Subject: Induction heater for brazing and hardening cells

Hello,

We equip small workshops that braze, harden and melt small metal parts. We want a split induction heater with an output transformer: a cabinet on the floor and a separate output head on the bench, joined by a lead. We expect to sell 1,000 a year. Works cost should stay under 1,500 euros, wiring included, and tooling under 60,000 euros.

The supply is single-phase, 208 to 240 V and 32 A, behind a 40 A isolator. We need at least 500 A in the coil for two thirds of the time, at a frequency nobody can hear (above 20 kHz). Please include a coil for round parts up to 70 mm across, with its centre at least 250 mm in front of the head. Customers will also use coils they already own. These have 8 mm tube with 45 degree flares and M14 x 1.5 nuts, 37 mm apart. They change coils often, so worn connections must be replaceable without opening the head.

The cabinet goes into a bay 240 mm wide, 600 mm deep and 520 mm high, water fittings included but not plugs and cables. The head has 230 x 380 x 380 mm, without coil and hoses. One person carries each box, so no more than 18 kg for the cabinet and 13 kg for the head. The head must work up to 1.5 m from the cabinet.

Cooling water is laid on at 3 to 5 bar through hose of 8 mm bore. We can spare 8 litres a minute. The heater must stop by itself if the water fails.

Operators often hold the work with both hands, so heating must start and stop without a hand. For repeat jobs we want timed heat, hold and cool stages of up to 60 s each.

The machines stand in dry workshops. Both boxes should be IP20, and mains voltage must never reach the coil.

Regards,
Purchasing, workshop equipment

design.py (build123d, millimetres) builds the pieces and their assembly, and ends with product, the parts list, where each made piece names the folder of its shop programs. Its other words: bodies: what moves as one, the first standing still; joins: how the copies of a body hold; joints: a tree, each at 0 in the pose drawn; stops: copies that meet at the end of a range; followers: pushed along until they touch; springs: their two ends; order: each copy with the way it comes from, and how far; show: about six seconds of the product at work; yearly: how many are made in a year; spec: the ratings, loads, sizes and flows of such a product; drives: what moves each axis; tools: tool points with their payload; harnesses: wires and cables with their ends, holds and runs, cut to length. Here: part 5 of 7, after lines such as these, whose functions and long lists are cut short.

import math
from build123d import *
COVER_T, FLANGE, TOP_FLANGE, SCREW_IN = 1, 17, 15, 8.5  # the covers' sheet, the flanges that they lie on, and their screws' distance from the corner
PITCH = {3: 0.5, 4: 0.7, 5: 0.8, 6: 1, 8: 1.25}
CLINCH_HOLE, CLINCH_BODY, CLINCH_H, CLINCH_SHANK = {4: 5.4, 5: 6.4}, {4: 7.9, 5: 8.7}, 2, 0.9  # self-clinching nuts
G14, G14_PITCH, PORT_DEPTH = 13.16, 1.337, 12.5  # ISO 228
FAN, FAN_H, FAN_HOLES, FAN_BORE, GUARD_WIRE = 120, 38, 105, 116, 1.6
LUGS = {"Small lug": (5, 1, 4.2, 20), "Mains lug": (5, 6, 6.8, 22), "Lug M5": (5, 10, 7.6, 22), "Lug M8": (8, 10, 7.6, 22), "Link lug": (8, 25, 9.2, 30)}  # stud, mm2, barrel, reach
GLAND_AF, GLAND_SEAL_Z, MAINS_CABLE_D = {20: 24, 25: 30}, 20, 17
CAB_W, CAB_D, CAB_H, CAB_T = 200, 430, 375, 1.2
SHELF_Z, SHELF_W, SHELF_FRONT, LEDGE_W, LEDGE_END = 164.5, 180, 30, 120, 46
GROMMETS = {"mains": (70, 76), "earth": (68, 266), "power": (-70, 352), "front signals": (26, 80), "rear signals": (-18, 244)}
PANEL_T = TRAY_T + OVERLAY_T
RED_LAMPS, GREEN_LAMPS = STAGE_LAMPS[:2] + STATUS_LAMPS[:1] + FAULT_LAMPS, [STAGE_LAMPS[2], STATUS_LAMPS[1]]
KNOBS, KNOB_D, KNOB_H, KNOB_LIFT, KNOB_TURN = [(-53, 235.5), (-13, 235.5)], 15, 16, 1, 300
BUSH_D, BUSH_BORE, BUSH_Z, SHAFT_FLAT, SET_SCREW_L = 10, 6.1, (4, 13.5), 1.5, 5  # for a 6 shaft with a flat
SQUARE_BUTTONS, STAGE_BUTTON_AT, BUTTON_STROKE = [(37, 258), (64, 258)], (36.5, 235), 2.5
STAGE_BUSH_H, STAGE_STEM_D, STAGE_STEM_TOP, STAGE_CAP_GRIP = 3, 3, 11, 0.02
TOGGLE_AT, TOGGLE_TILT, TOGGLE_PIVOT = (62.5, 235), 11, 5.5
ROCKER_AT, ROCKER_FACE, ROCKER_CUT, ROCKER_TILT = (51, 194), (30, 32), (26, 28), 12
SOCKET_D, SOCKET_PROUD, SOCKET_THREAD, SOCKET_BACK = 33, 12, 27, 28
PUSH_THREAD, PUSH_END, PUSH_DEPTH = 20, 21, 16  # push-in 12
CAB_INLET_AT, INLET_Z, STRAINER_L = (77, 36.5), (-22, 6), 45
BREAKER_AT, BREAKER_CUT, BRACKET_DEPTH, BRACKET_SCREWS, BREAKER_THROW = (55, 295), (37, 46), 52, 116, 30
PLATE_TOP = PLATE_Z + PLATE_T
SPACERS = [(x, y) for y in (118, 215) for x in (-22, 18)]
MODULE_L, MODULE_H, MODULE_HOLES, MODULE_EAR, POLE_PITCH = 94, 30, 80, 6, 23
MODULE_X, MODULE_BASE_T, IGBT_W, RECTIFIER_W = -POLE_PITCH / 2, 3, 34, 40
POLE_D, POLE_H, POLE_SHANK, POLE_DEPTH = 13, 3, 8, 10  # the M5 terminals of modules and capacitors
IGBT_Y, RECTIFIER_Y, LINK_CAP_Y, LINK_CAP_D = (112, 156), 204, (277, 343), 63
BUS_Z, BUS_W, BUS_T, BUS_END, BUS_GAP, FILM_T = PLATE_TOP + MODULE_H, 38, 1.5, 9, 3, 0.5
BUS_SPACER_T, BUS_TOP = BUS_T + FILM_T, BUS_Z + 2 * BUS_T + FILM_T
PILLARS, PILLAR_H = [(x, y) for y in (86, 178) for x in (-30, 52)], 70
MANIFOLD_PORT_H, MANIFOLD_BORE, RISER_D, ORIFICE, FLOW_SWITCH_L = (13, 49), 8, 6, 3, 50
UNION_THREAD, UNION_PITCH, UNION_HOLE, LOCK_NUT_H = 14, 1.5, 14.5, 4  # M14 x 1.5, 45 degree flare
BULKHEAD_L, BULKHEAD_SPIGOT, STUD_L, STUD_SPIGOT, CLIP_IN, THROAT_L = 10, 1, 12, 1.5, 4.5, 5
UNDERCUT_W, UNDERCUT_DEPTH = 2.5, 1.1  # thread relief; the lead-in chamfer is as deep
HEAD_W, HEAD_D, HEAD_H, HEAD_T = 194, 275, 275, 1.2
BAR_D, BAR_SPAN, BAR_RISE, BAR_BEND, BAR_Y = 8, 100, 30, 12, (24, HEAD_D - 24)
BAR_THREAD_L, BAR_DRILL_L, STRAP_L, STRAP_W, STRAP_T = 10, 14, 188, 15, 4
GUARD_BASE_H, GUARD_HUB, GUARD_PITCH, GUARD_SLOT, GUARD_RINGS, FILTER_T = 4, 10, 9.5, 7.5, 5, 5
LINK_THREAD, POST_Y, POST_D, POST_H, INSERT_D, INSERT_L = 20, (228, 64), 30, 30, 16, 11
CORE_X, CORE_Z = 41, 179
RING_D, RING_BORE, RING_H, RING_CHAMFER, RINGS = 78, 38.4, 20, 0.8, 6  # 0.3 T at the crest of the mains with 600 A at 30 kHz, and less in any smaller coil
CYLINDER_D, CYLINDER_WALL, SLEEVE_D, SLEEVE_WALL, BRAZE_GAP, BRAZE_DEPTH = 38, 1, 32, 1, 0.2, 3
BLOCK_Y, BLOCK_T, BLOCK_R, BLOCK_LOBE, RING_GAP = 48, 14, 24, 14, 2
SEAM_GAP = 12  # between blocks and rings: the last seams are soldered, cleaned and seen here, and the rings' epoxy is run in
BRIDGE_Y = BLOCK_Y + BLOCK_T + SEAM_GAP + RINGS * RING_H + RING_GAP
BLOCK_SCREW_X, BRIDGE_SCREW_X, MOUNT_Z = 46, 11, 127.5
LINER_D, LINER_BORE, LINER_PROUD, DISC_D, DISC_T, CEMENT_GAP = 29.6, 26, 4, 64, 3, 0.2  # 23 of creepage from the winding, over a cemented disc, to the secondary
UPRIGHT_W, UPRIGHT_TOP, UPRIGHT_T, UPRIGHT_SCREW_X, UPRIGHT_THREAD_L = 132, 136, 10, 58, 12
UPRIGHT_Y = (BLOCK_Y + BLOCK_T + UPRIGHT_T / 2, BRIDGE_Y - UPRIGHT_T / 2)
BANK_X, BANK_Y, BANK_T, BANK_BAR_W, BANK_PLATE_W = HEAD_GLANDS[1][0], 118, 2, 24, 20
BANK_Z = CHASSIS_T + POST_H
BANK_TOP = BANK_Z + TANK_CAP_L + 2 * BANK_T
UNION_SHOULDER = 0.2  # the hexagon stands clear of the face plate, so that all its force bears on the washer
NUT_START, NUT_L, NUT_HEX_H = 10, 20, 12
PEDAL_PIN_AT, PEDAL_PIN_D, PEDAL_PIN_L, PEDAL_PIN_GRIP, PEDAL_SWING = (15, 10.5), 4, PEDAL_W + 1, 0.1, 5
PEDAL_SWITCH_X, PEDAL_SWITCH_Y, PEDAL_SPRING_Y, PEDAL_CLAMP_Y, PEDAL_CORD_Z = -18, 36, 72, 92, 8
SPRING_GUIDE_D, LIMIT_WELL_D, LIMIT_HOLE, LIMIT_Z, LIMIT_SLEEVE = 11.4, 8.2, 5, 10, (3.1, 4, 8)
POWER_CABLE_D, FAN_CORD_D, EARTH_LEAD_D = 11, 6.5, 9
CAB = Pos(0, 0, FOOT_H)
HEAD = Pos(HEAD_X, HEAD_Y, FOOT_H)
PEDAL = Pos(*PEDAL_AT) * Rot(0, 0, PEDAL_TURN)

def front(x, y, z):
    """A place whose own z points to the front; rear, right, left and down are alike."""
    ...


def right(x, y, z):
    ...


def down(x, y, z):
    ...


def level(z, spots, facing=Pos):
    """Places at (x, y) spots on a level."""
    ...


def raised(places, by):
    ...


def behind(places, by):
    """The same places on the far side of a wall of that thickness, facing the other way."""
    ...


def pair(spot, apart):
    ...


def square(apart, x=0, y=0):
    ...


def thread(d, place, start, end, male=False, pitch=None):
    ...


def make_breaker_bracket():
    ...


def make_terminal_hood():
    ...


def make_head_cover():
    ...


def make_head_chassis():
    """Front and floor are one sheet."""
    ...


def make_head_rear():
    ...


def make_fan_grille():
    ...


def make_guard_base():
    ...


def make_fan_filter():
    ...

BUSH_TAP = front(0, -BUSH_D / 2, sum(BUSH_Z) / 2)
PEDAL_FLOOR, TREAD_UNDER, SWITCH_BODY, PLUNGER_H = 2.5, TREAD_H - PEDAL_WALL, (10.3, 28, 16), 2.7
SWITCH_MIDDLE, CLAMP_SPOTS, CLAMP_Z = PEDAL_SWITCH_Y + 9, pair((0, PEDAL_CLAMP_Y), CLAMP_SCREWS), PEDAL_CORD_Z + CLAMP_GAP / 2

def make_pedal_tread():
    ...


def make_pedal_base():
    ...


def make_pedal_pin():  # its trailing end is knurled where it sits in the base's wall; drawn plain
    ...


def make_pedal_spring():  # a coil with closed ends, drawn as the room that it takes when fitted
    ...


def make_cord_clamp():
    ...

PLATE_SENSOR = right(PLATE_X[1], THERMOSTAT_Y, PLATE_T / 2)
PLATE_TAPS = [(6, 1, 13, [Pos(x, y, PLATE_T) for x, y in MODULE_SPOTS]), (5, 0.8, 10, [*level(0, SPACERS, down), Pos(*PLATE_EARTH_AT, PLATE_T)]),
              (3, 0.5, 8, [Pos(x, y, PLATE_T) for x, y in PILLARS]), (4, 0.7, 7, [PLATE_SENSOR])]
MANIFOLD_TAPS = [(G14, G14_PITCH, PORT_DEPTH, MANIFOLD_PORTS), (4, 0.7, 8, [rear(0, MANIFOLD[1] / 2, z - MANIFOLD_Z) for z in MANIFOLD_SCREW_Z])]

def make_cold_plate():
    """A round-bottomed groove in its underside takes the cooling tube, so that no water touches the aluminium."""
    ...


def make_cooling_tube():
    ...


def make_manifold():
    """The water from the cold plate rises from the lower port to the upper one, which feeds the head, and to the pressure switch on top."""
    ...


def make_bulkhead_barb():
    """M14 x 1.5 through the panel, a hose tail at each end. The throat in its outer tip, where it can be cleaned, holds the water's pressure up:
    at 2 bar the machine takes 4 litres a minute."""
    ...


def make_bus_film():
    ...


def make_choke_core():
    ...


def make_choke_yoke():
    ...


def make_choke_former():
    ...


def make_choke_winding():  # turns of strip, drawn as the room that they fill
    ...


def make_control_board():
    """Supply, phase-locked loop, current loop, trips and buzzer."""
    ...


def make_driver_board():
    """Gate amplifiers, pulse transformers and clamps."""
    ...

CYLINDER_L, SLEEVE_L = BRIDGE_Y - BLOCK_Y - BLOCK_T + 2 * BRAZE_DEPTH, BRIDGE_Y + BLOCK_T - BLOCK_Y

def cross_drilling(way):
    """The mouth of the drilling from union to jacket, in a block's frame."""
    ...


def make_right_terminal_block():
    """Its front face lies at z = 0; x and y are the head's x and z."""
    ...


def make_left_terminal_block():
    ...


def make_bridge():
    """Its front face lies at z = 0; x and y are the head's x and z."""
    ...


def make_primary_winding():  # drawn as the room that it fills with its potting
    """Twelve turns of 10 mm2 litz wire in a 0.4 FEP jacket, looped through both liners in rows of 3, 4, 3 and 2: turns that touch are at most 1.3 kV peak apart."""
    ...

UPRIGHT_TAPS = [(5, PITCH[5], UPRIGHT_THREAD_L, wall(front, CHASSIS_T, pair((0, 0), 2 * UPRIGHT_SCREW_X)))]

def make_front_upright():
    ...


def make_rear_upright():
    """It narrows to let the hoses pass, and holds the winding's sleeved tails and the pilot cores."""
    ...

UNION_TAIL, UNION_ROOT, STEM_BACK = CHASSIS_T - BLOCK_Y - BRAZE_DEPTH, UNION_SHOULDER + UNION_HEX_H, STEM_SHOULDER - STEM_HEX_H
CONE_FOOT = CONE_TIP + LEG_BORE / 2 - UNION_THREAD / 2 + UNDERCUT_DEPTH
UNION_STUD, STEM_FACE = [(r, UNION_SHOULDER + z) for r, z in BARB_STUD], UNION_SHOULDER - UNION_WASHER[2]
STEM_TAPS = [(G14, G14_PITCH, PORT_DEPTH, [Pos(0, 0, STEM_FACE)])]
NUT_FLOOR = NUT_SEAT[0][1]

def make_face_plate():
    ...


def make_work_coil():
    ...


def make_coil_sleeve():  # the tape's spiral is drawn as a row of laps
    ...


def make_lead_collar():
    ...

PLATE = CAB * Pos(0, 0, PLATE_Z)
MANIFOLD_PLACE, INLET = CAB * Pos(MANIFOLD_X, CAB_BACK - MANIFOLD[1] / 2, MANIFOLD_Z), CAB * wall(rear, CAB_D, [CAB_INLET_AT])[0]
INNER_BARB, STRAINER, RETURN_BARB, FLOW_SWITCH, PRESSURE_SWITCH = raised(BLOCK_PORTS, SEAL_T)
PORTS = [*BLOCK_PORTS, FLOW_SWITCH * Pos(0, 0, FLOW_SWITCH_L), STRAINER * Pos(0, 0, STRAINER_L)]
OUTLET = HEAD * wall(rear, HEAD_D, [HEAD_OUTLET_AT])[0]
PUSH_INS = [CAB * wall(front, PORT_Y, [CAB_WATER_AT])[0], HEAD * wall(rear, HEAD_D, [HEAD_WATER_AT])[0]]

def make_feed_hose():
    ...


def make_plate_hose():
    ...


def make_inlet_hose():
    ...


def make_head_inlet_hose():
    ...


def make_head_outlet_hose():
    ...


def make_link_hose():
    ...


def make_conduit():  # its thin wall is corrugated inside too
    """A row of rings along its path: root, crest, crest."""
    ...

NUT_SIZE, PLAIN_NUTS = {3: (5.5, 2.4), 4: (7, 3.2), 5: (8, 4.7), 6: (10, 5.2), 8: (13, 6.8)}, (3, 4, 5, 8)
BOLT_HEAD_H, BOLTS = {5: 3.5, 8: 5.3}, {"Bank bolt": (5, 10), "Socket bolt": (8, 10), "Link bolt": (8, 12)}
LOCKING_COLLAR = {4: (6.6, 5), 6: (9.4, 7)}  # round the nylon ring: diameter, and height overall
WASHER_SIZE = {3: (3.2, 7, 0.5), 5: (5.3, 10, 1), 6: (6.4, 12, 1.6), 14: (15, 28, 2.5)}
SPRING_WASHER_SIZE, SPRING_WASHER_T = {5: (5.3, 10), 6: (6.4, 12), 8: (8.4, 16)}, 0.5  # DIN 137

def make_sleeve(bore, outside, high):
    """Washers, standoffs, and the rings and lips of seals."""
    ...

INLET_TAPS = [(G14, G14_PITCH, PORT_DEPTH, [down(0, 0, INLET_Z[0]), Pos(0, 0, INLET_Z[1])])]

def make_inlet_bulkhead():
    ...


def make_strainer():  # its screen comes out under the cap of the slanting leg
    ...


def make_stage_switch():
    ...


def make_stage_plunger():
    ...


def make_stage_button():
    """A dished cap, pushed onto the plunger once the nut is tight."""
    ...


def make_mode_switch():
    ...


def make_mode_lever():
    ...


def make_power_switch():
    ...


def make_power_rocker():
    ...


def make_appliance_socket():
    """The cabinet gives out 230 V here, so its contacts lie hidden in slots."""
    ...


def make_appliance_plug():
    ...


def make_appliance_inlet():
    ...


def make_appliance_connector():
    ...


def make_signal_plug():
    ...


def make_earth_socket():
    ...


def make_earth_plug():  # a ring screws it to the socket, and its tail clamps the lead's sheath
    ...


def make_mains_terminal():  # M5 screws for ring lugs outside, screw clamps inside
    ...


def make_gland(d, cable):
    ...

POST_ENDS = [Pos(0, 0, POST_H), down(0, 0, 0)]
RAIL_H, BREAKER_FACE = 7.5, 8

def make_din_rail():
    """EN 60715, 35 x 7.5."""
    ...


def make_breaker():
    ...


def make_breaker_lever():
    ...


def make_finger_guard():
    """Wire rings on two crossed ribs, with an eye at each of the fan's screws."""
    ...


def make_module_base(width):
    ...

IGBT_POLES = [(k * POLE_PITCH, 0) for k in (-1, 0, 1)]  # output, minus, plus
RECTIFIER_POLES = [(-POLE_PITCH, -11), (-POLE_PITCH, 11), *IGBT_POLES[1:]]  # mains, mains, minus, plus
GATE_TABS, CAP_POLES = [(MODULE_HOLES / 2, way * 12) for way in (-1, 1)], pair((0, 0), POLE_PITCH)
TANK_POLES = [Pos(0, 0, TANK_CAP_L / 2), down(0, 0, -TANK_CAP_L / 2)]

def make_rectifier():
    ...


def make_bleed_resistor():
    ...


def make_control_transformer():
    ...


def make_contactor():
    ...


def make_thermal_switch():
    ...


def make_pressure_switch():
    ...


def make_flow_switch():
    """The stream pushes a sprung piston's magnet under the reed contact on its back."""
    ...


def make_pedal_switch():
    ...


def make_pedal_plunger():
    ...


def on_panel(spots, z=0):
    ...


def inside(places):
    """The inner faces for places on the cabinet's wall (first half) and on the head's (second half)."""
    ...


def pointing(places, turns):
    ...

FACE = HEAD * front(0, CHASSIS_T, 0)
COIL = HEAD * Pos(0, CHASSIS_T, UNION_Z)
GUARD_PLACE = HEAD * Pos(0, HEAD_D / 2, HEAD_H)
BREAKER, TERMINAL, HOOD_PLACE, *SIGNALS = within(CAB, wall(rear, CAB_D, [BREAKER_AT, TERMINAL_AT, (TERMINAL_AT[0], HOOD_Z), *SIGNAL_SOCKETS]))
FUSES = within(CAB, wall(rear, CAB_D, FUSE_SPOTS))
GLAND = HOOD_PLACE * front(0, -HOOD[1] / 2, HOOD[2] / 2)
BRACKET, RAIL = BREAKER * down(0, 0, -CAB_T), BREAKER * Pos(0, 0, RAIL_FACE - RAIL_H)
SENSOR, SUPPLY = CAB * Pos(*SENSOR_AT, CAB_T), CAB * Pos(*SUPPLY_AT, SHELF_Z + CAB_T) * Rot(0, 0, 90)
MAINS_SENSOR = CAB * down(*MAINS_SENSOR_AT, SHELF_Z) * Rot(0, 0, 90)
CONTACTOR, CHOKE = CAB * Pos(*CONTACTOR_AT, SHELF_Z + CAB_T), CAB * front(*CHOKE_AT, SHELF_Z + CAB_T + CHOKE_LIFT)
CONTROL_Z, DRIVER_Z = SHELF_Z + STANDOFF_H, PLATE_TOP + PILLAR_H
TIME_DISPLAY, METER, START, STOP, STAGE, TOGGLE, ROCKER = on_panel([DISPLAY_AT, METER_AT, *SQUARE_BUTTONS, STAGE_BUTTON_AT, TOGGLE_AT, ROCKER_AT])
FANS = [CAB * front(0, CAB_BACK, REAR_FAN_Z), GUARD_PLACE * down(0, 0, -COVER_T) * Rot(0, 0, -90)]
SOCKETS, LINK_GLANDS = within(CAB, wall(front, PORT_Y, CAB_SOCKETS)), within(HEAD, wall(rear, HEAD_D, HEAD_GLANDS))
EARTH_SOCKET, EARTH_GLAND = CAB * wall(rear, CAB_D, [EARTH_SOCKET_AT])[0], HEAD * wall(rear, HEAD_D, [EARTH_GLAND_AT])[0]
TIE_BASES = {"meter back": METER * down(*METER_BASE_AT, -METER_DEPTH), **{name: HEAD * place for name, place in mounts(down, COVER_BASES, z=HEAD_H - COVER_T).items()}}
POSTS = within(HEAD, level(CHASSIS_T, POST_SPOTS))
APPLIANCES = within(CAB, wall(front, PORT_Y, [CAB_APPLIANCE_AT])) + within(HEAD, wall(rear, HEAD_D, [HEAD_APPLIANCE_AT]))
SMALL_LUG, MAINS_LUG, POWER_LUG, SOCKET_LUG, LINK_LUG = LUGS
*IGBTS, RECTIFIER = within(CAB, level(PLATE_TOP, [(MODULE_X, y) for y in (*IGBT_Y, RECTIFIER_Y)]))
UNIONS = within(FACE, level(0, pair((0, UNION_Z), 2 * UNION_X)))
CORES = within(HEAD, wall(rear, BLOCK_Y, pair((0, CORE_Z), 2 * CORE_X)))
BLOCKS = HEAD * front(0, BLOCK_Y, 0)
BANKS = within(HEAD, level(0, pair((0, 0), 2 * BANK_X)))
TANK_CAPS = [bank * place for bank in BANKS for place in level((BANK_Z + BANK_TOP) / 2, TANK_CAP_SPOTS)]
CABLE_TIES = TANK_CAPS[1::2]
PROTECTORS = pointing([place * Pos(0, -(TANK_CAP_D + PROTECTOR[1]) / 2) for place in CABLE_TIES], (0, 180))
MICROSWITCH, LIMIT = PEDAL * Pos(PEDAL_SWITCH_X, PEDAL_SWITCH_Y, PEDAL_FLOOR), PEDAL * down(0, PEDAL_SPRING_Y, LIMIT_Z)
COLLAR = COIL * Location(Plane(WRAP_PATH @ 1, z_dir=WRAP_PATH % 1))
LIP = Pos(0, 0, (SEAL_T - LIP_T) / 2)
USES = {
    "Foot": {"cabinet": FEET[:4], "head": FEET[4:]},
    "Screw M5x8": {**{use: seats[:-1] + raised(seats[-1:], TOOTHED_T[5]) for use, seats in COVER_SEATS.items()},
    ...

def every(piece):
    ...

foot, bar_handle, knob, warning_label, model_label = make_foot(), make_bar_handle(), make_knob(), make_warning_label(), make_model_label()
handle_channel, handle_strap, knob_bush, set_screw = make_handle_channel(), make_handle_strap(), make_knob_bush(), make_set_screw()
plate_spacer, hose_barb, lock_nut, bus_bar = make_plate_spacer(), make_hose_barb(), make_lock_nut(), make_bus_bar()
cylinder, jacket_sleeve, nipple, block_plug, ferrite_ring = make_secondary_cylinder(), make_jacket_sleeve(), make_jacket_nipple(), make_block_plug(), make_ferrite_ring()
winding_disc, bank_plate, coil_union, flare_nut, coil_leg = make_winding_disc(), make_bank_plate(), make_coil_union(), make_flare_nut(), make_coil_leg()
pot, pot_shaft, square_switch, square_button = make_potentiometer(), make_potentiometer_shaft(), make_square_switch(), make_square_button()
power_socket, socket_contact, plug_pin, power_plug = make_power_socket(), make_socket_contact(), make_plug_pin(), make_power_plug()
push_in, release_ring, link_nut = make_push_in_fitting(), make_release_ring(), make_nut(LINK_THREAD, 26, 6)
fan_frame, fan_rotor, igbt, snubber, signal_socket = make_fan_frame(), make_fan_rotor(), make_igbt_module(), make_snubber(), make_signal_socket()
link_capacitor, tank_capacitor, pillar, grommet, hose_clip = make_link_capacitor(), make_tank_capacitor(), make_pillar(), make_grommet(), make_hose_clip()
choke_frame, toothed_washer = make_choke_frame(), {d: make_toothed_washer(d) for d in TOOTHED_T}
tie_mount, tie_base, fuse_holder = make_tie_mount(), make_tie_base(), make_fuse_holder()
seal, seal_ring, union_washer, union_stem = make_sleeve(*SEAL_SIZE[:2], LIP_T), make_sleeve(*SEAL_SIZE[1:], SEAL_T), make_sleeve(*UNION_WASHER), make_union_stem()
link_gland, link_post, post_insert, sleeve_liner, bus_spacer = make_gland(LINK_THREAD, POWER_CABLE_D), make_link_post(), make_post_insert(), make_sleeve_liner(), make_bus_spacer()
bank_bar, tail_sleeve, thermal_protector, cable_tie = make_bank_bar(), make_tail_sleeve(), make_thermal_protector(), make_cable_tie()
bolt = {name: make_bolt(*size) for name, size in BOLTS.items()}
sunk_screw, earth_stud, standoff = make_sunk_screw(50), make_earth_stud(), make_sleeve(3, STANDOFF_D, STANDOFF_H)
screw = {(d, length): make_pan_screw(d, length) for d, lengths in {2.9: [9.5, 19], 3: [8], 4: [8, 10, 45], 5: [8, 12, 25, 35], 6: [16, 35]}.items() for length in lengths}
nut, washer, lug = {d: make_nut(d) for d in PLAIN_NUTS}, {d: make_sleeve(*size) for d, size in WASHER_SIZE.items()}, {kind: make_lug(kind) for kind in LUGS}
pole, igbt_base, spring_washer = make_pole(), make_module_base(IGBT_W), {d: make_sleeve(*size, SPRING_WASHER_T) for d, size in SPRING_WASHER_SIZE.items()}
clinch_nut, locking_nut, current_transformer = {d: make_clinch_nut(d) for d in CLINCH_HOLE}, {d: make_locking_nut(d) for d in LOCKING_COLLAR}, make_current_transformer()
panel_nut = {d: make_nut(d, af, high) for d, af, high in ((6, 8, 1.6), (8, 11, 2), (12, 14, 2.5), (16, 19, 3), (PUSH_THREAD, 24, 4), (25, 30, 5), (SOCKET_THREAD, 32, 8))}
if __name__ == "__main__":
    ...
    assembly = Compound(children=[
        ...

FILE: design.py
        *[place * BUSH_TAP * Pos(0, 0, SHAFT_FLAT + SET_SCREW_L - BUSH_D / 2) * set_screw for place in on_panel(KNOBS, KNOB_LIFT)],  # Set screw
        *[place * square_switch for place in on_panel(SQUARE_BUTTONS)],  # Square switch
        *[place * square_button for place in on_panel(SQUARE_BUTTONS)],  # Square button
        STAGE * make_stage_switch(),  # Stage switch-1
        STAGE * make_stage_plunger(),  # Stage plunger-1
        STAGE * make_stage_button(),  # Stage button-1
        TOGGLE * make_mode_switch(),  # Mode switch-1
        TOGGLE * Pos(0, 0, TOGGLE_PIVOT) * Rot(TOGGLE_TILT, 0, 0) * make_mode_lever(),  # Mode lever-1
        ROCKER * make_power_switch(),  # Power switch-1
        ROCKER * Rot(ROCKER_TILT, 0, 0) * make_power_rocker(),  # Power rocker-1

        *[place * power_socket for place in SOCKETS],  # Power socket
        *[place * socket_contact for place in SOCKETS],  # Socket contact
        *[place * plug_pin for place in SOCKETS],  # Plug pin
        *[place * power_plug for place in SOCKETS],  # Power plug
        *[place * link_gland for place in LINK_GLANDS],  # Link gland
        EARTH_GLAND * make_gland(LINK_THREAD, EARTH_LEAD_D),  # Earth gland-1
        EARTH_SOCKET * make_earth_socket(),  # Earth socket-1
        EARTH_SOCKET * make_earth_plug(),  # Earth plug-1
        *[place * link_post for place in POSTS],  # Link post
        *[place * end * post_insert for place in POSTS for end in POST_ENDS],  # Post insert
        APPLIANCES[0] * make_appliance_socket(),  # Appliance socket-1
        APPLIANCES[0] * make_appliance_plug(),  # Appliance plug-1
        APPLIANCES[1] * make_appliance_inlet(),  # Appliance inlet-1
        APPLIANCES[1] * make_appliance_connector(),  # Appliance connector-1
        *[place * push_in for place in PUSH_INS],  # Push-in fitting
        *[place * end * release_ring for place in PUSH_INS for end in (Pos(0, 0, PUSH_END - 3), down(0, 0, 3 - PUSH_END))],  # Release ring
        make_link_hose(),  # Link hose-1
        make_conduit(),  # Conduit-1

        BRACKET * make_breaker_bracket(),  # Breaker bracket-1
        RAIL * make_din_rail(),  # DIN rail-1
        BREAKER * make_breaker(),  # Breaker-1
        BREAKER * Pos(0, 0, BREAKER_FACE - 3) * Rot(BREAKER_THROW, 0, 0) * make_breaker_lever(),  # Breaker lever-1
        TERMINAL * make_mains_terminal(),  # Mains terminal-1
        HOOD_PLACE * make_terminal_hood(),  # Terminal hood-1
        GLAND * make_gland(25, MAINS_CABLE_D),  # Mains gland-1
        *[place * fuse_holder for place in FUSES],  # Fuse holder

        *[place * signal_socket for place in SIGNALS],  # Signal socket
        SIGNALS[0] * make_signal_plug(),  # Signal plug-1
        *[place * fan_frame for place in FANS],  # Fan frame
        *[place * fan_rotor for place in FANS],  # Fan rotor
        FANS[0] * Pos(0, 0, FAN_H) * make_finger_guard(),  # Finger guard-1

        PLATE * make_cold_plate(),  # Cold plate-1
        PLATE * make_cooling_tube(),  # Cooling tube-1
        PLATE * PLATE_SENSOR * make_thermal_switch(),  # Thermal switch-1
        *[CAB * place * plate_spacer for place in level(CAB_T, SPACERS)],  # Plate spacer
        *[place * igbt for place in IGBTS],  # IGBT module
        *[place * igbt_base for place in IGBTS],  # IGBT base plate
        *[module * place * pole for module in IGBTS for place in level(MODULE_H, IGBT_POLES)],  # IGBT terminal
        RECTIFIER * make_rectifier(),  # Rectifier-1
        RECTIFIER * make_module_base(RECTIFIER_W),  # Rectifier base plate-1
        *[RECTIFIER * place * pole for place in level(MODULE_H, RECTIFIER_POLES)],  # Rectifier terminal
        *[CAB * Pos(0, y, CAB_T) * link_capacitor for y in LINK_CAP_Y],  # Link capacitor
        *[CAB * Pos(x, y, BUS_Z) * pole for y in LINK_CAP_Y for x, _ in CAP_POLES],  # Link capacitor terminal
        *[CAB * place * bus_bar for place in (Pos(0, 0, BUS_Z), Pos(0, 0, BUS_TOP) * Rot(0, 180, 0))],  # Bus bar
        CAB * Pos(0, 0, BUS_Z + BUS_T) * make_bus_film(),  # Bus film-1
        *[place * bus_spacer for place in every("Bus spacer")],  # Bus spacer
        *[CAB * Pos(0, y, BUS_TOP) * snubber for y in IGBT_Y],  # Snubber
        CAB * Pos(0, LINK_CAP_Y[0], BUS_TOP) * make_bleed_resistor(),  # Bleed resistor-1
        *[CAB * place * pillar for place in level(PLATE_TOP, PILLARS)],  # Pillar
        CAB * Pos(0, 0, DRIVER_Z) * make_driver_board(),  # Driver board-1
        CAB * Pos(0, 0, CONTROL_Z) * make_control_board(),  # Control board-1
        SUPPLY * make_control_transformer(),  # Control transformer-1
        CONTACTOR * make_contactor(),  # Contactor-1
        CHOKE * make_choke_core(),  # Choke core-1
        CHOKE * make_choke_yoke(),  # Choke yoke-1
        CHOKE * make_choke_former(),  # Choke former-1
        CHOKE * make_choke_winding(),  # Choke winding-1
        *[CHOKE * Rot(0, turn, 0) * choke_frame for turn in (0, 180)],  # Choke frame
        SENSOR * current_transformer,  # Current transformer-1
        MAINS_SENSOR * current_transformer,  # Mains current transformer-1
        *[CAB * place * grommet for place in level(SHELF_Z, GROMMETS.values())],  # Grommet
        *[place * tie_mount for place in every("Tie mount")],  # Tie mount
        *[place * tie_base for place in TIE_BASES.values()],  # Tie base
        MANIFOLD_PLACE * make_manifold(),  # Manifold-1
        PRESSURE_SWITCH * make_pressure_switch(),  # Pressure switch-1
        FLOW_SWITCH * make_flow_switch(),  # Flow switch-1
        INLET * make_inlet_bulkhead(),  # Inlet bulkhead-1
        STRAINER * make_strainer(),  # Strainer-1
        *[place * LIP * seal for place in PORTS],  # Port seal
        *[place * seal_ring for place in PORTS],  # Port washer
        *[place * hose_barb for place in every("Hose barb")],  # Hose barb
        OUTLET * make_bulkhead_barb(),  # Bulkhead barb-1
        make_feed_hose(),  # Feed hose-1
        make_plate_hose(),  # Plate hose-1
        make_inlet_hose(),  # Inlet hose-1

        HEAD * make_head_chassis(),  # Head chassis-1
        HEAD * make_head_rear(),  # Head rear-1
        HEAD * make_head_cover(),  # Head cover-1
        *[HEAD * Pos(0, y, HEAD_H) * bar_handle for y in BAR_Y],  # Bar handle
        *[HEAD * Pos(0, y, HEAD_H - COVER_T - STRAP_T) * handle_strap for y in BAR_Y],  # Handle strap
        GUARD_PLACE * make_guard_base(),  # Guard base-1
        GUARD_PLACE * Pos(0, 0, GUARD_BASE_H) * make_fan_filter(),  # Fan filter-1
        GUARD_PLACE * make_fan_grille(),  # Fan grille-1
        FACE * make_face_plate(),  # Face plate-1
        BLOCKS * make_left_terminal_block(),  # Left terminal block-1
        BLOCKS * make_right_terminal_block(),  # Right terminal block-1
        HEAD * front(0, BRIDGE_Y, 0) * make_bridge(),  # Bridge-1
        *[place * cylinder for place in raised(CORES, BLOCK_T - BRAZE_DEPTH)],  # Secondary cylinder
        *[place * jacket_sleeve for place in CORES],  # Jacket sleeve
        *[place * nipple for place in every("Jacket nipple")],  # Jacket nipple
        *[BLOCKS * cross_drilling(way) * block_plug for way in (-1, 1)],  # Block plug
        *[place * Pos(0, 0, BLOCK_T + SEAM_GAP + k * RING_H) * ferrite_ring for place in CORES for k in range(RINGS)],  # Ferrite ring
        HEAD * Pos(0, BLOCK_Y + SLEEVE_L / 2, CORE_Z) * make_primary_winding(),  # Primary winding-1
        *[place * sleeve_liner for place in raised(CORES, -LINER_PROUD)],  # Sleeve liner
        *[place * Pos(0, 0, z) * winding_disc for place in CORES for z in (-DISC_T, SLEEVE_L)],  # Winding disc
        HEAD * front(0, UPRIGHT_Y[0], 0) * make_front_upright(),  # Front upright-1
        HEAD * front(0, UPRIGHT_Y[1], 0) * make_rear_upright(),  # Rear upright-1
        *[place * tail_sleeve for place in BANKS],  # Tail sleeve
        *[place * bank_bar for place in raised(BANKS, BANK_Z)],  # Bank bar
        *[place * bank_plate for place in raised(BANKS, BANK_TOP - BANK_T)],  # Bank plate
        *[place * tank_capacitor for place in TANK_CAPS],  # Tank capacitor
        *[place * end * pole for place in TANK_CAPS for end in TANK_POLES],  # Tank capacitor terminal
        *[place * thermal_protector for place in PROTECTORS],  # Thermal protector
        *[place * cable_tie for place in CABLE_TIES],  # Cable tie
        make_head_inlet_hose(),  # Head inlet hose-1
        make_head_outlet_hose(),  # Head outlet hose-1
        *[place * union_stem for place in UNIONS],  # Union stem
        *[place * union_washer for place in raised(UNIONS, STEM_FACE)],  # Union washer
        *[place * coil_union for place in pointing(UNIONS, (0, 30))],  # Coil union
        *[place * lock_nut for place in every("Lock nut")],  # Lock nut
        *[place * flare_nut for place in UNIONS],  # Flare nut
        *[place * coil_leg for place in UNIONS],  # Coil leg
        COIL * make_work_coil(),  # Work coil-1
        COIL * make_coil_sleeve(),  # Coil sleeve-1
        COLLAR * make_lead_collar(),  # Lead collar-1

        PEDAL * make_pedal_base(),  # Pedal base-1
        PEDAL * make_pedal_tread(),  # Pedal tread-1
        PEDAL * right(0, *PEDAL_PIN_AT) * make_pedal_pin(),  # Pedal pin-1
        PEDAL * Pos(0, PEDAL_SPRING_Y, PEDAL_FLOOR) * make_pedal_spring(),  # Pedal spring-1
        LIMIT * down(0, 0, 0) * make_sleeve(*LIMIT_SLEEVE),  # Limit sleeve-1
        LIMIT * washer[3],  # Washer M3-1
        LIMIT * Pos(0, 0, WASHER_SIZE[3][2]) * screw[2.9, 19],  # Limit screw-1
        PEDAL * Pos(0, PEDAL_CLAMP_Y, CLAMP_Z) * make_cord_clamp(),  # Cord clamp-1
        MICROSWITCH * make_pedal_switch(),  # Pedal switch-1
        MICROSWITCH * make_pedal_plunger(),  # Pedal plunger-1

        *[place * screw[3, 8] for place in every("Screw M3x8")],  # Screw M3x8
        *[place * screw[4, 8] for place in every("Screw M4x8")],  # Screw M4x8
        *[place * screw[4, 10] for place in every("Screw M4x10")],  # Screw M4x10
        *[place * screw[4, 45] for place in every("Screw M4x45")],  # Screw M4x45
        *[place * screw[5, 8] for place in every("Screw M5x8")],  # Screw M5x8
        *[place * screw[5, 12] for place in every("Screw M5x12")],  # Screw M5x12
        *[place * screw[5, 25] for place in every("Screw M5x25")],  # Screw M5x25
        *[place * screw[5, 35] for place in every("Screw M5x35")],  # Screw M5x35
        *[place * screw[6, 16] for place in every("Screw M6x16")],  # Screw M6x16
        *[place * screw[6, 35] for place in every("Screw M6x35")],  # Screw M6x35
        *[place * screw[2.9, 9.5] for place in every("Tapping screw")],  # Tapping screw
        *[place * sunk_screw for place in every("Sunk screw M4x50")],  # Sunk screw M4x50
        *[place * bolt["Bank bolt"] for place in every("Bank bolt")],  # Bank bolt
        *[place * bolt["Socket bolt"] for place in every("Socket bolt")],  # Socket bolt
        *[place * bolt["Link bolt"] for place in every("Link bolt")],  # Link bolt
        *[place * earth_stud for place in every("Earth stud")],  # Earth stud
        *[place * standoff for place in every("Standoff")],  # Standoff
        *[place * clinch_nut[4] for place in every("Clinch nut M4")],  # Clinch nut M4
        *[place * clinch_nut[5] for place in every("Clinch nut M5")],  # Clinch nut M5
        *[place * nut[3] for place in every("Nut M3")],  # Nut M3
        *[place * nut[4] for place in every("Nut M4")],  # Nut M4
        *[place * nut[5] for place in every("Nut M5")],  # Nut M5
        *[place * nut[8] for place in every("Nut M8")],  # Nut M8
        *[place * locking_nut[4] for place in every("Locking nut M4")],  # Locking nut M4
        *[place * locking_nut[6] for place in every("Locking nut M6")],  # Locking nut M6
        *[place * washer[5] for place in every("Washer M5")],  # Washer M5
        *[place * washer[6] for place in every("Washer M6")],  # Washer M6
        *[place * washer[14] for place in every("Washer M14")],  # Washer M14
        *[place * toothed_washer[5] for place in every("Toothed washer")],  # Toothed washer
        *[place * toothed_washer[4] for place in every("Toothed washer M4")],  # Toothed washer M4
        *[place * spring_washer[5] for place in every("Spring washer M5")],  # Spring washer M5
        *[place * spring_washer[6] for place in every("Spring washer M6")],  # Spring washer M6
        *[place * spring_washer[8] for place in every("Spring washer M8")],  # Spring washer M8
        *[place * panel_nut[6] for place in (TOGGLE, STAGE)],  # Panel nut M6
        *[place * panel_nut[8] for place in on_panel(KNOBS)],  # Panel nut M8
        *[place * panel_nut[12] for place in behind(on_panel(SQUARE_BUTTONS), PANEL_T) + behind(FUSES, CAB_T)],  # Panel nut M12
        *[place * panel_nut[16] for place in behind(SIGNALS, CAB_T)],  # Panel nut M16
        *[place * panel_nut[PUSH_THREAD] for place in PUSH_INS + inside(PUSH_INS) + behind([INLET, EARTH_SOCKET], CAB_T)],  # Fitting nut
        GLAND * down(0, 0, -HEAD_T) * panel_nut[25],  # Gland nut-1
        *[place * link_nut for place in behind([*LINK_GLANDS, EARTH_GLAND], HEAD_T)],  # Link gland nut
        *[place * panel_nut[SOCKET_THREAD] for place in behind(SOCKETS, CAB_T)],  # Socket nut
        *[place * lug[SMALL_LUG] for place in every(SMALL_LUG)],  # Small lug
        *[place * lug[MAINS_LUG] for place in every(MAINS_LUG)],  # Mains lug
        *[place * lug[POWER_LUG] for place in every(POWER_LUG)],  # Lug M5
        *[place * lug[SOCKET_LUG] for place in every(SOCKET_LUG)],  # Lug M8
        *[place * lug[LINK_LUG] for place in every(LINK_LUG)],  # Link lug
        *[place * hose_clip for place in every("Hose clip")],  # Hose clip
    ])


# ---------------------------------------------------------------- the boards' connectors, in each board's own x and y

MAINS_PLUGS = {"rocker": (39, 151), "head fan": (55, 151), "primary": (39, 163), "fan": (55, 163)}
CONTROL_PLUGS = {"heat knob": (-56, 111), "meter": (-56, 122), "retain knob": (-14, 111), "timer": (0, 122), "driver": (15, 111), "current": (47, 111), "thermal": (58, 111),
                 "mains current": (-24, 238), "water": (-12, 238), "remote": (12, 238), "pedal": (23, 238), "secondary": (55, 237),
                 "contactor": (55, 175), "precharge": (59, 193), **MAINS_PLUGS}
DRIVER_PLUG, GATE_PADS = (-14, 87), [(46, y + tab) for y in IGBT_Y for _, tab in GATE_TABS]
TIMER_PLUGS = {"control": (-32, 307), "setters": [(x, 315) for x in (-1, 31, 53)], "keys": square(10, 21, 293)}
DRIVER_CORES = ("+15V", "GND", "CLOCK", "ENABLE")
TIMER_CORES = ("+5V", "GND", "PAUSE", "RETAIN", "STOP", "FAULT", "PEDAL", "RUN_LAMP", "VOLTS_LAMP", "HEAT_SINK_LAMP", "SURGE_LAMP", "WATER_LAMP")


# ---------------------------------------------------------------- pieces, joins and order

UP, DOWN, AHEAD, ABACK, RIGHTWARD = (0, 0, 1), (0, 0, -1), (0, -1, 0), (0, 1, 0), (1, 0, 0)


def made(name, material, finish, **more):
    return {name: {"folder": name.lower().replace(" ", "_"), "material": material, "finish": finish, **more}}


def bought(what, *parts):
    """The parts of one bought unit, each (name, material, finish, grams) and perhaps further words."""
    return {name: {"bought": what, "material": material, "finish": finish, "grams": grams, **(more[0] if more else {})} for name, material, finish, grams, *more in parts}


def male(d, pitch, start, end):
    return {"threads": [thread(d, Location(), start, end, True, pitch)]}


def female(d, pitch, start, end, places=(Location(),)):
    return {"threads": [thread(d, place, start, end, False, pitch) for place in places]}


def port_stud(z=0):
    return male(G14, G14_PITCH, z - STUD_SPIGOT - UNDERCUT_W, z - STUD_L)


def both(*kinds):
    return {"threads": [one for kind in kinds for one in kind["threads"]]}


def in_line_threads(length):
    return both(male(G14, G14_PITCH, 0, -STUD_L), female(G14, G14_PITCH, length, length - PORT_DEPTH))


def blind(taps):
    return [thread(d, place, 0, -depth, pitch=pitch) for d, pitch, depth, places in taps for place in places]


def copies(piece, numbers):
    return [f"{piece}-{k}" for k in (range(1, numbers + 1) if isinstance(numbers, int) else numbers)]


def used(piece, use):
    """The copies of a piece that serve one use, each with its place."""
    uses = [name for name, places in USES[piece].items() for _ in places]
    return {f"{piece}-{k}": place for k, (name, place) in enumerate(zip(uses, every(piece)), 1) if name == use}


def put(names, way=None, travel=40):
    names = [names] if isinstance(names, str) else names
    return {"put": names, "from": list(way), "travel": travel} if way else {"put": names}


def fit(piece, use, travel=20, sign=1):
    """Steps that bring the copies of one use in along their own axes."""
    ways = {}
    for name, place in used(piece, use).items():
        ways.setdefault(tuple(round(sign * v) for v in place.z_axis.direction), []).append(name)
    return [put(names, way, travel) for way, names in ways.items()]


def laid(how, *names):
    return [{"put": [name], "in_place": how} for name in names]


def group(name, steps, way, travel):
    return [{"group": name, "steps": steps}, put("@" + name, way, travel)]


STEEL, WHITE, BLACK, RED, BEIGE, BLUE = "steel DC01", "white paint", "black plastic", "#ee3a32 plastic", "#ddd0b4 plastic", "#1f52d6 plastic"
COPPER, BRASS, NYLON, CHASSIS_ALLOY = "copper ETP", "brass C360", "PA6", "aluminium 5052-H32"
SOFT, HOSE = {"flexible": True}, "polyurethane tube 12 x 8, 10 bar"
POLE = (BRASS, "nickel", 5, female(5, PITCH[5], 0, -POLE_DEPTH))

PIECES = {
    **made("Cabinet base", STEEL, WHITE),
    **made("Cabinet front", STEEL, WHITE),
    **made("Cabinet rear", STEEL, WHITE),
    **made("Cabinet cover", STEEL, WHITE),
    **made("Shelf", STEEL, "zinc steel"),
    **made("Control tray", STEEL, WHITE),
    **made("Connector plate", CHASSIS_ALLOY, WHITE),  # not magnetic, as the link's current passes through it
    **made("Breaker bracket", STEEL, "zinc steel"),
    **made("Terminal hood", STEEL, WHITE),
    **made("Head chassis", CHASSIS_ALLOY, WHITE),
    **made("Head rear", CHASSIS_ALLOY, WHITE),  # not magnetic, as the link's current passes through it
    **made("Head cover", STEEL, WHITE),
    **made("Overlay", "PC", "#14161f plastic"),
    **made("Warning label", "PET", BLACK),
    **made("Model label", "PET", "grey plastic"),
    **made("Carry handle", "PA6-GF30", BLACK),
    **made("Bar handle", "stainless steel 304", "stainless steel", **female(5, 0.8, 0, BAR_THREAD_L, level(0, pair((0, 0), BAR_SPAN)))),
    **made("Handle channel", STEEL, "zinc steel"),
    **made("Handle strap", "mild steel S235", "zinc steel"),
    **made("Fan grille", "ABS V0", BLACK),
    **made("Guard base", "ABS V0", BLACK),
    **made("Fan filter", "foam", "black foam"),
    **made("Pedal base", "ABS", BLACK),
    **made("Pedal tread", "ABS", BLACK),
    **made("Cord clamp", "ABS", BLACK),
    **made("Pedal pin", "stainless steel 303", "stainless steel"),
    **made("Pedal spring", "spring steel", "zinc steel"),
    **made("Cold plate", "aluminium 6061-T6", "aluminium", threads=blind(PLATE_TAPS)),
    **made("Cooling tube", "copper", "copper"),
    **made("Plate spacer", "aluminium 6061-T6", "aluminium"),
    **made("Manifold", BRASS, "brass", threads=blind(MANIFOLD_TAPS)),
    **made("Bulkhead barb", BRASS, "brass", **male(UNION_THREAD, UNION_PITCH, -BULKHEAD_SPIGOT - UNDERCUT_W, -BULKHEAD_L)),
    **made("Bus bar", COPPER, "tin"),
    **made("Bus spacer", COPPER, "tin"),
    **made("Bus film", "aramid paper", BEIGE),
    **made("Choke core", "electrical steel M400-50A", "dark grey paint"),
    **made("Choke yoke", "electrical steel M400-50A", "dark grey paint"),
    **made("Choke former", "insulation winding", BEIGE),
    **made("Choke winding", "copper winding", "copper"),
    **made("Choke frame", STEEL, "zinc steel"),
    **made("Control board", "FR4", "green plastic"),
    **made("Driver board", "FR4", "green plastic"),
    **made("Timer board", "FR4", "green plastic"),
    **made("Left terminal block", COPPER, "copper"),
    **made("Right terminal block", COPPER, "copper"),
    **made("Bridge", COPPER, "copper"),
    **made("Secondary cylinder", COPPER, "copper"),
    **made("Jacket sleeve", COPPER, "copper"),
    **made("Jacket nipple", BRASS, "brass"),
    **made("Block plug", COPPER, "copper"),
    **made("Ferrite ring", "ceramic ferrite MnZn", "dark grey ferrite"),
    **made("Primary winding", "copper winding", "copper"),

    **made("Sleeve liner", "insulation winding", "#c9c27a plastic"),
    **made("Winding disc", "G10 laminate", "#c9c27a plastic"),
    **made("Front upright", "G10 laminate", "#c9c27a plastic", threads=blind([*UPRIGHT_TAPS, (5, 0.8, UPRIGHT_T, level(UPRIGHT_T / 2, pair((0, MOUNT_Z), 2 * BLOCK_SCREW_X)))])),
    **made("Rear upright", "G10 laminate", "#c9c27a plastic", threads=blind([*UPRIGHT_TAPS, (5, 0.8, UPRIGHT_T, level(UPRIGHT_T / 2, pair((0, MOUNT_Z), 2 * BRIDGE_SCREW_X)))])),
    **made("Bank bar", COPPER, "tin"),
    **made("Bank plate", COPPER, "tin"),
    **made("Face plate", "phenolic laminate", "#191d20 plastic"),
    **made("Union stem", BRASS, "brass", threads=blind(STEM_TAPS)),
    **made("Coil union", BRASS, "brass", **both(male(UNION_THREAD, UNION_PITCH, UNION_ROOT + UNDERCUT_W, CONE_FOOT - 1), port_stud(UNION_SHOULDER))),
    **made("Flare nut", BRASS, "brass", **female(UNION_THREAD, UNION_PITCH, NUT_START, NUT_FLOOR - UNDERCUT_W)),
    **made("Coil leg", "copper", "copper", set=True),
    **made("Work coil", "copper", "copper"),
    **made("Lead collar", BRASS, "brass"),

    **bought("glass-fibre tape 25, wound half lapped", ("Coil sleeve", "glass fabric", "#f0dfd0 fabric", 22, SOFT)),
    **bought("silicone insulating sleeve 6.5 x 1", ("Tail sleeve", "silicone", "#b5482e rubber", 3.5, SOFT)),
    **bought("corrugated polyamide conduit 34.5", ("Conduit", NYLON, BLACK, 190, SOFT)),
    **bought(f"{HOSE}, link", ("Link hose", "rubber PU", BLUE, 160, SOFT)),
    **bought(f"{HOSE}, feed", ("Feed hose", "rubber PU", BLUE, 28, SOFT)),
    **bought(f"{HOSE}, cold plate", ("Plate hose", "rubber PU", BLUE, 12, SOFT)),
    **bought(f"{HOSE}, inlet", ("Inlet hose", "rubber PU", BLUE, 12, SOFT)),
    **bought(f"{HOSE}, head inlet", ("Head inlet hose", "rubber PU", BLUE, 10, SOFT)),
    **bought(f"{HOSE}, head outlet", ("Head outlet hose", "rubber PU", BLUE, 10, SOFT)),
    **bought("ear hose clip 12", ("Hose clip", "stainless steel 304", "stainless steel", 2)),
    **bought("hose barb G1/4 for bore 8", ("Hose barb", BRASS, "brass", 27, port_stud())),
    **bought("brass lock nut 14 x 1.5", ("Lock nut", BRASS, "brass", 5, female(UNION_THREAD, UNION_PITCH, 0, LOCK_NUT_H))),
    **bought("bulkhead coupling G1/4", ("Inlet bulkhead", BRASS, "nickel", 52, both(male(PUSH_THREAD, 1, INLET_Z[0], 0), {"threads": blind(INLET_TAPS)}))),
    **bought("Y strainer G1/4, mesh 0.5", ("Strainer", BRASS, "brass", 85, in_line_threads(STRAINER_L))),
    **bought("water flow switch G1/4, opens under 2 l/min", ("Flow switch", BRASS, "brass", 130, in_line_threads(FLOW_SWITCH_L))),
    **bought("annealed copper sealing washer G1/4", ("Union washer", "copper", "copper", 1.5)),
    **bought("rubber foot 32 x 30", ("Foot", "rubber NR", "black rubber", 18)),
    **bought("fluted knob 15 with brass bush, for shaft 6", ("Knob", "ABS", BLACK, 1.5), ("Knob bush", BRASS, "brass", 3.9, female(3, 0.5, 0, -BUSH_D / 4, [BUSH_TAP]))),
    **bought("spacer tube 4 x 3.1 x 8", ("Limit sleeve", BRASS, "nickel", 0.3)),
    **bought("bulkhead push-in union 12", ("Push-in fitting", BRASS, "nickel", 58, male(PUSH_THREAD, 1, 3 - PUSH_END, 6)), ("Release ring", "acetal (POM)", "#1b2a78 plastic", 1)),
    **bought("bonded seal G1/4, EPDM", ("Port seal", "rubber EPDM", "black rubber", 0.1), ("Port washer", "stainless steel 304", "stainless steel", 2.4)),
    **bought("panel socket for welding cable, pin 13, 200 A", ("Power socket", NYLON, RED, 12, male(SOCKET_THREAD, 1.5, 0, -16)),
             ("Socket contact", BRASS, "brass", 78, female(8, 1.25, -SOCKET_BACK, 12 - SOCKET_BACK))),
    **bought("plug for welding cable, pin 13, 200 A", ("Power plug", "rubber EPDM", "#f4473f rubber", 30), ("Plug pin", BRASS, "brass", 85)),
    **bought("appliance socket IEC 60320 F, 250 V 10 A", ("Appliance socket", NYLON, BLACK, 16)),
    **bought("moulded appliance plug IEC 60320 E, 250 V 10 A", ("Appliance plug", "PVC", BLACK, 28)),
    **bought("appliance inlet IEC 60320 C14, 250 V 10 A", ("Appliance inlet", NYLON, BLACK, 14)),
    **bought("moulded appliance connector IEC 60320 C13, 250 V 10 A", ("Appliance connector", "PVC", BLACK, 28)),
    **bought("round signal socket 16, 2 poles", ("Signal socket", "zinc", "nickel", 10, male(16, 1, -10, 8))),
    **bought("round signal plug 16, 2 poles", ("Signal plug", "zinc", "nickel", 16, female(16, 1, 3, 8))),
    **bought("round socket 20, 2 poles and leading earth for 6 mm2", ("Earth socket", "zinc", "nickel", 22, male(PUSH_THREAD, 1, -10, 10))),
    **bought("round plug 20 with cable clamp, 2 poles and leading earth for 6 mm2", ("Earth plug", "zinc", "nickel", 40, female(PUSH_THREAD, 1, 3, 10))),
    **bought("panel fuse holder with fuse 5 x 20, 250 V 2 A", ("Fuse holder", "bakelite", BLACK, 8, male(12, 1, 0, -10))),
    **bought("feed-through terminal block, 3 poles, 600 V 65 A", ("Mains terminal", "PBT-GF30 V0", BLACK, 95)),
    **bought("cable gland M25 for cable 13 to 18", ("Mains gland", NYLON, BLACK, 18, male(25, 1.5, 0, -9))),
    **bought("cable gland M20 for cable 7 to 13", ("Link gland", NYLON, BLACK, 11, male(LINK_THREAD, 1.5, 0, -9))),
    **bought("cable gland M20 for cable 6 to 10", ("Earth gland", NYLON, BLACK, 11, male(LINK_THREAD, 1.5, 0, -9))),
    **bought("standoff insulator 30, M8, 1000 V", ("Link post", "BMC", "#9a2b22 plastic", 22), ("Post insert", BRASS, "brass", 14, female(8, PITCH[8], 0, 1 - INSERT_L))),
    **bought("rubber grommet 24", ("Grommet", "rubber EPDM", "black rubber", 2)),
    **bought("cable tie 2.5 x 200, heat-stabilised", ("Cable tie", NYLON, BLACK, 0.5, SOFT)),
    **bought("snap-in cable tie mount for hole 4.8", ("Tie mount", NYLON, "white plastic", 0.4)),
    **bought("self-adhesive cable tie base 19", ("Tie base", NYLON, "white plastic", 0.7)),
    **bought("top-hat rail EN 60715 35 x 7.5", ("DIN rail", STEEL, "zinc steel", 16)),
    **bought("circuit breaker, 2 poles, 230 V 40 A", ("Breaker", NYLON, "light grey plastic", 225), ("Breaker lever", NYLON, BLUE, 5)),
    **bought("axial fan 120 x 38 with shaded-pole motor, 230 V 20 W, ball bearings", ("Fan frame", "aluminium A380", "black paint", 430), ("Fan rotor", "PBT-GF30", BLACK, 110)),
    **bought("wire finger guard for fan 120", ("Finger guard", STEEL, "chrome", 32)),
    **bought("IGBT half-bridge module 1200 V 100 A", ("IGBT module", "PBT-GF30", "white plastic", 82), ("IGBT base plate", COPPER, "nickel", 83), ("IGBT terminal", *POLE)),
    **bought("bridge rectifier module 1200 V 100 A", ("Rectifier", "PBT-GF30", BLACK, 92), ("Rectifier base plate", COPPER, "nickel", 98), ("Rectifier terminal", *POLE)),
    **bought("film capacitor 60 uF 900 V with stud", ("Link capacitor", "PP", BLUE, 290, male(8, 1.25, 0, -12)), ("Link capacitor terminal", *POLE)),
    **bought("snubber module 1 uF 1200 V with lugs", ("Snubber", "PP", "yellow plastic", 45)),
    **bought("cement resistor 22 k 10 W with lugs", ("Bleed resistor", "ceramic steatite", "white plastic", 15)),
    **bought("resonant film capacitor 160 nF 1500 V AC 30 A", ("Tank capacitor", "PP", "yellow plastic", 105), ("Tank capacitor terminal", *POLE)),
    **bought("control transformer 230 V to 18 V, 30 VA", ("Control transformer", "electrical steel M400-50A", "dark grey paint", 1000)),
    **bought("contactor, 2 poles, 40 A, coil 230 V", ("Contactor", NYLON, "light grey plastic", 330)),
    **bought("toothed lock washer 5.3", ("Toothed washer", "spring steel", "zinc steel", 0.2)),
    **bought("toothed lock washer 4.3", ("Toothed washer M4", "spring steel", "zinc steel", 0.1)),
    **bought("ferrite current transformer 100 A 1:200", ("Current transformer", "PBT-GF30", BLACK, 30)),
    **bought("current transformer 50 Hz 50 A 1:1000", ("Mains current transformer", "PBT-GF30", BLACK, 35)),
    **bought("thermal switch with stud, opens at 55 C", ("Thermal switch", BRASS, "nickel", 9, male(4, 0.7, 0, -6))),
    **bought("sleeved thermal protector 20 x 8 x 4, opens at 70 C", ("Thermal protector", "PBT-GF30", "white plastic", 2)),
    **bought("water pressure switch 2 bar G1/4", ("Pressure switch", BRASS, "brass", 70, male(G14, G14_PITCH, 0, -10))),
    **bought("snap-in holder for LED 5", ("Lamp holder", "ABS", "chrome", 0.3)),
    **bought("LED display, 2 digits, common cathodes", ("Time display", "PC", "white plastic", 3), ("Time display mask", "PC", BLACK, 0.2)),
    **bought("push-wheel BCD switch with diodes, 2 digits", ("Time setter", "ABS", BEIGE, 12), ("Setter wheel", "ABS", BLACK, 0.05), ("Setter key", "ABS", BEIGE, 0.1)),
    **bought("digital panel meter 5 V", ("Current meter", "ABS", "#666b73 plastic", 55), ("Meter lens", "acrylic", "#24040a plastic", 4)),
    **bought("potentiometer 10 k, shaft 6", ("Potentiometer", "zinc", "zinc steel", 20, male(8, 0.75, 0, 4.5)), ("Potentiometer shaft", BRASS, "nickel", 5)),
    **bought("square push switch 12, momentary, changeover", ("Square switch", NYLON, BLACK, 5, male(12, 1, 0, -10)), ("Square button", "PC", RED, 1)),
    **bought("round push switch 6, momentary", ("Stage switch", BRASS, "nickel", 6, male(6, 0.75, 0, STAGE_BUSH_H)), ("Stage plunger", BRASS, "nickel", 0.9)),
    **bought("push-on cap 10", ("Stage button", "PC", RED, 0.7)),
    **bought("toggle switch 6, on-on", ("Mode switch", BRASS, "nickel", 4, male(6, 0.75, 0, 7)), ("Mode lever", BRASS, "chrome", 0.5)),
    **bought("rocker switch, 2 poles, 250 V 16 A", ("Power switch", NYLON, "#e4dfd0 plastic", 13), ("Power rocker", NYLON, "#dad3c2 plastic", 3)),
    **bought("microswitch 250 V 15 A with plunger", ("Pedal switch", "PBT-GF30", BLACK, 7), ("Pedal plunger", "PBT-GF30", RED, 0.2)),
    **bought("hexagon pillar M3 x 70", ("Pillar", BRASS, "nickel", 15, {"threads": male(3, 0.5, 0, -6)["threads"] + blind([(3, 0.5, 8, [Pos(0, 0, PILLAR_H)])])})),
    **{name: piece for (kind, (d, section, *_)), grams in zip(LUGS.items(), (1, 3, 4, 6, 11))
       for name, piece in bought(f"ring lug for M{d}, {section} mm2", (kind, "copper", "tin", grams)).items()},
    **bought("panel nut 6 x 0.75", ("Panel nut M6", BRASS, "nickel", 0.4, female(6, 0.75, 0, 1.6))),
    **bought("panel nut 8 x 0.75", ("Panel nut M8", BRASS, "nickel", 1, female(8, 0.75, 0, 2))),
    **bought("panel nut 12 x 1", ("Panel nut M12", BRASS, "nickel", 1.2, female(12, 1, 0, 2.5))),
    **bought("panel nut 16 x 1", ("Panel nut M16", BRASS, "nickel", 3, female(16, 1, 0, 3))),
    **bought("panel nut 20 x 1", ("Fitting nut", BRASS, "nickel", 6, female(PUSH_THREAD, 1, 0, 4))),
    **bought("panel nut 20 x 1.5", ("Link gland nut", NYLON, BLACK, 2, female(LINK_THREAD, 1.5, 0, 6))),
    **bought("panel nut 25 x 1.5", ("Gland nut", NYLON, BLACK, 2, female(25, 1.5, 0, 5))),
    **bought("insulating nut 27 x 1.5", ("Socket nut", NYLON, RED, 3, female(SOCKET_THREAD, 1.5, 0, 8))),
    "Red lamp": {"bought": "LED 5", "finish": "#b3121f plastic"},
    "Green lamp": {"bought": "LED 5", "finish": "#2d9a56 plastic"},
    **{name: {"bought": "ISO7045 " + name.split()[1], "finish": "nickel"} for name in USES if name.startswith("Screw")},
    **{f"Nut M{d}": {"bought": f"ISO4032 M{d}"} for d in PLAIN_NUTS},
    **{f"Locking nut M{d}": {"bought": f"ISO{10511 if d < 5 else 7040} M{d}"} for d in LOCKING_COLLAR},
    **{f"Clinch nut M{d}": {"bought": f"CLINCH M{d}"} for d in CLINCH_HOLE},
    **{f"Washer M{d}": {"bought": f"ISO7089 M{d}"} for d in WASHER_SIZE},
    **{f"Spring washer M{d}": {"bought": f"DIN137 M{d}"} for d in SPRING_WASHER_SIZE},
    "Sunk screw M4x50": {"bought": "ISO10642 M4x50"},
    "Tapping screw": {"bought": "TAPPING 2.9x9.5"},
    "Limit screw": {"bought": "TAPPING 2.9x19"},
    "Set screw": {"bought": f"ISO4026 M3x{SET_SCREW_L}"},
    **{name: {"bought": f"ISO4017 M{d}x{length}"} for name, (d, length) in BOLTS.items()},
    "Earth stud": {"bought": "STUD M5x16"},
    "Standoff": {"bought": "STANDOFF M3x8"},
}

CLINCH_NUTS = [f"Clinch nut M{d}" for d in CLINCH_HOLE]
SHELF_GROMMETS = copies("Grommet", len(GROMMETS))
LAMPS = copies("Red lamp", len(RED_LAMPS)) + copies("Green lamp", len(GREEN_LAMPS))
HOLDERS = copies("Lamp holder", len(LAMPS))
TERMINAL_BLOCKS = {1: "Left terminal block-1", 2: "Right terminal block-1"}
HOSE_TAILS = [("Inlet hose-1", "Hose barb-1"), ("Plate hose-1", "Jacket nipple-3"), ("Inlet hose-1", "Jacket nipple-4"), ("Plate hose-1", "Hose barb-3"), ("Feed hose-1", "Hose barb-4"),
              ("Head outlet hose-1", "Jacket nipple-1"), ("Head inlet hose-1", "Jacket nipple-2"), ("Head outlet hose-1", "Bulkhead barb-1")]

JOINS = [
    ["Overlay-1", "Control tray-1", "glue"], ["Warning label-1", "Cabinet front-1", "glue"], ["Warning label-2", "Head chassis-1", "glue"],
    ["Model label-1", "Cabinet cover-1", "glue"], ["Model label-2", "Head cover-1", "glue"], ["Time display mask-1", "Time display-1", "glue"],
    ["Choke winding-1", "Choke former-1", "glue"],  # varnished together
    # Self-clinching: the sheet flows into each one's groove
    *[[name, sheet, "press"] for use, sheet in (("shelf", "Shelf-1"), ("tray", "Control tray-1")) for name in used("Standoff", use)],
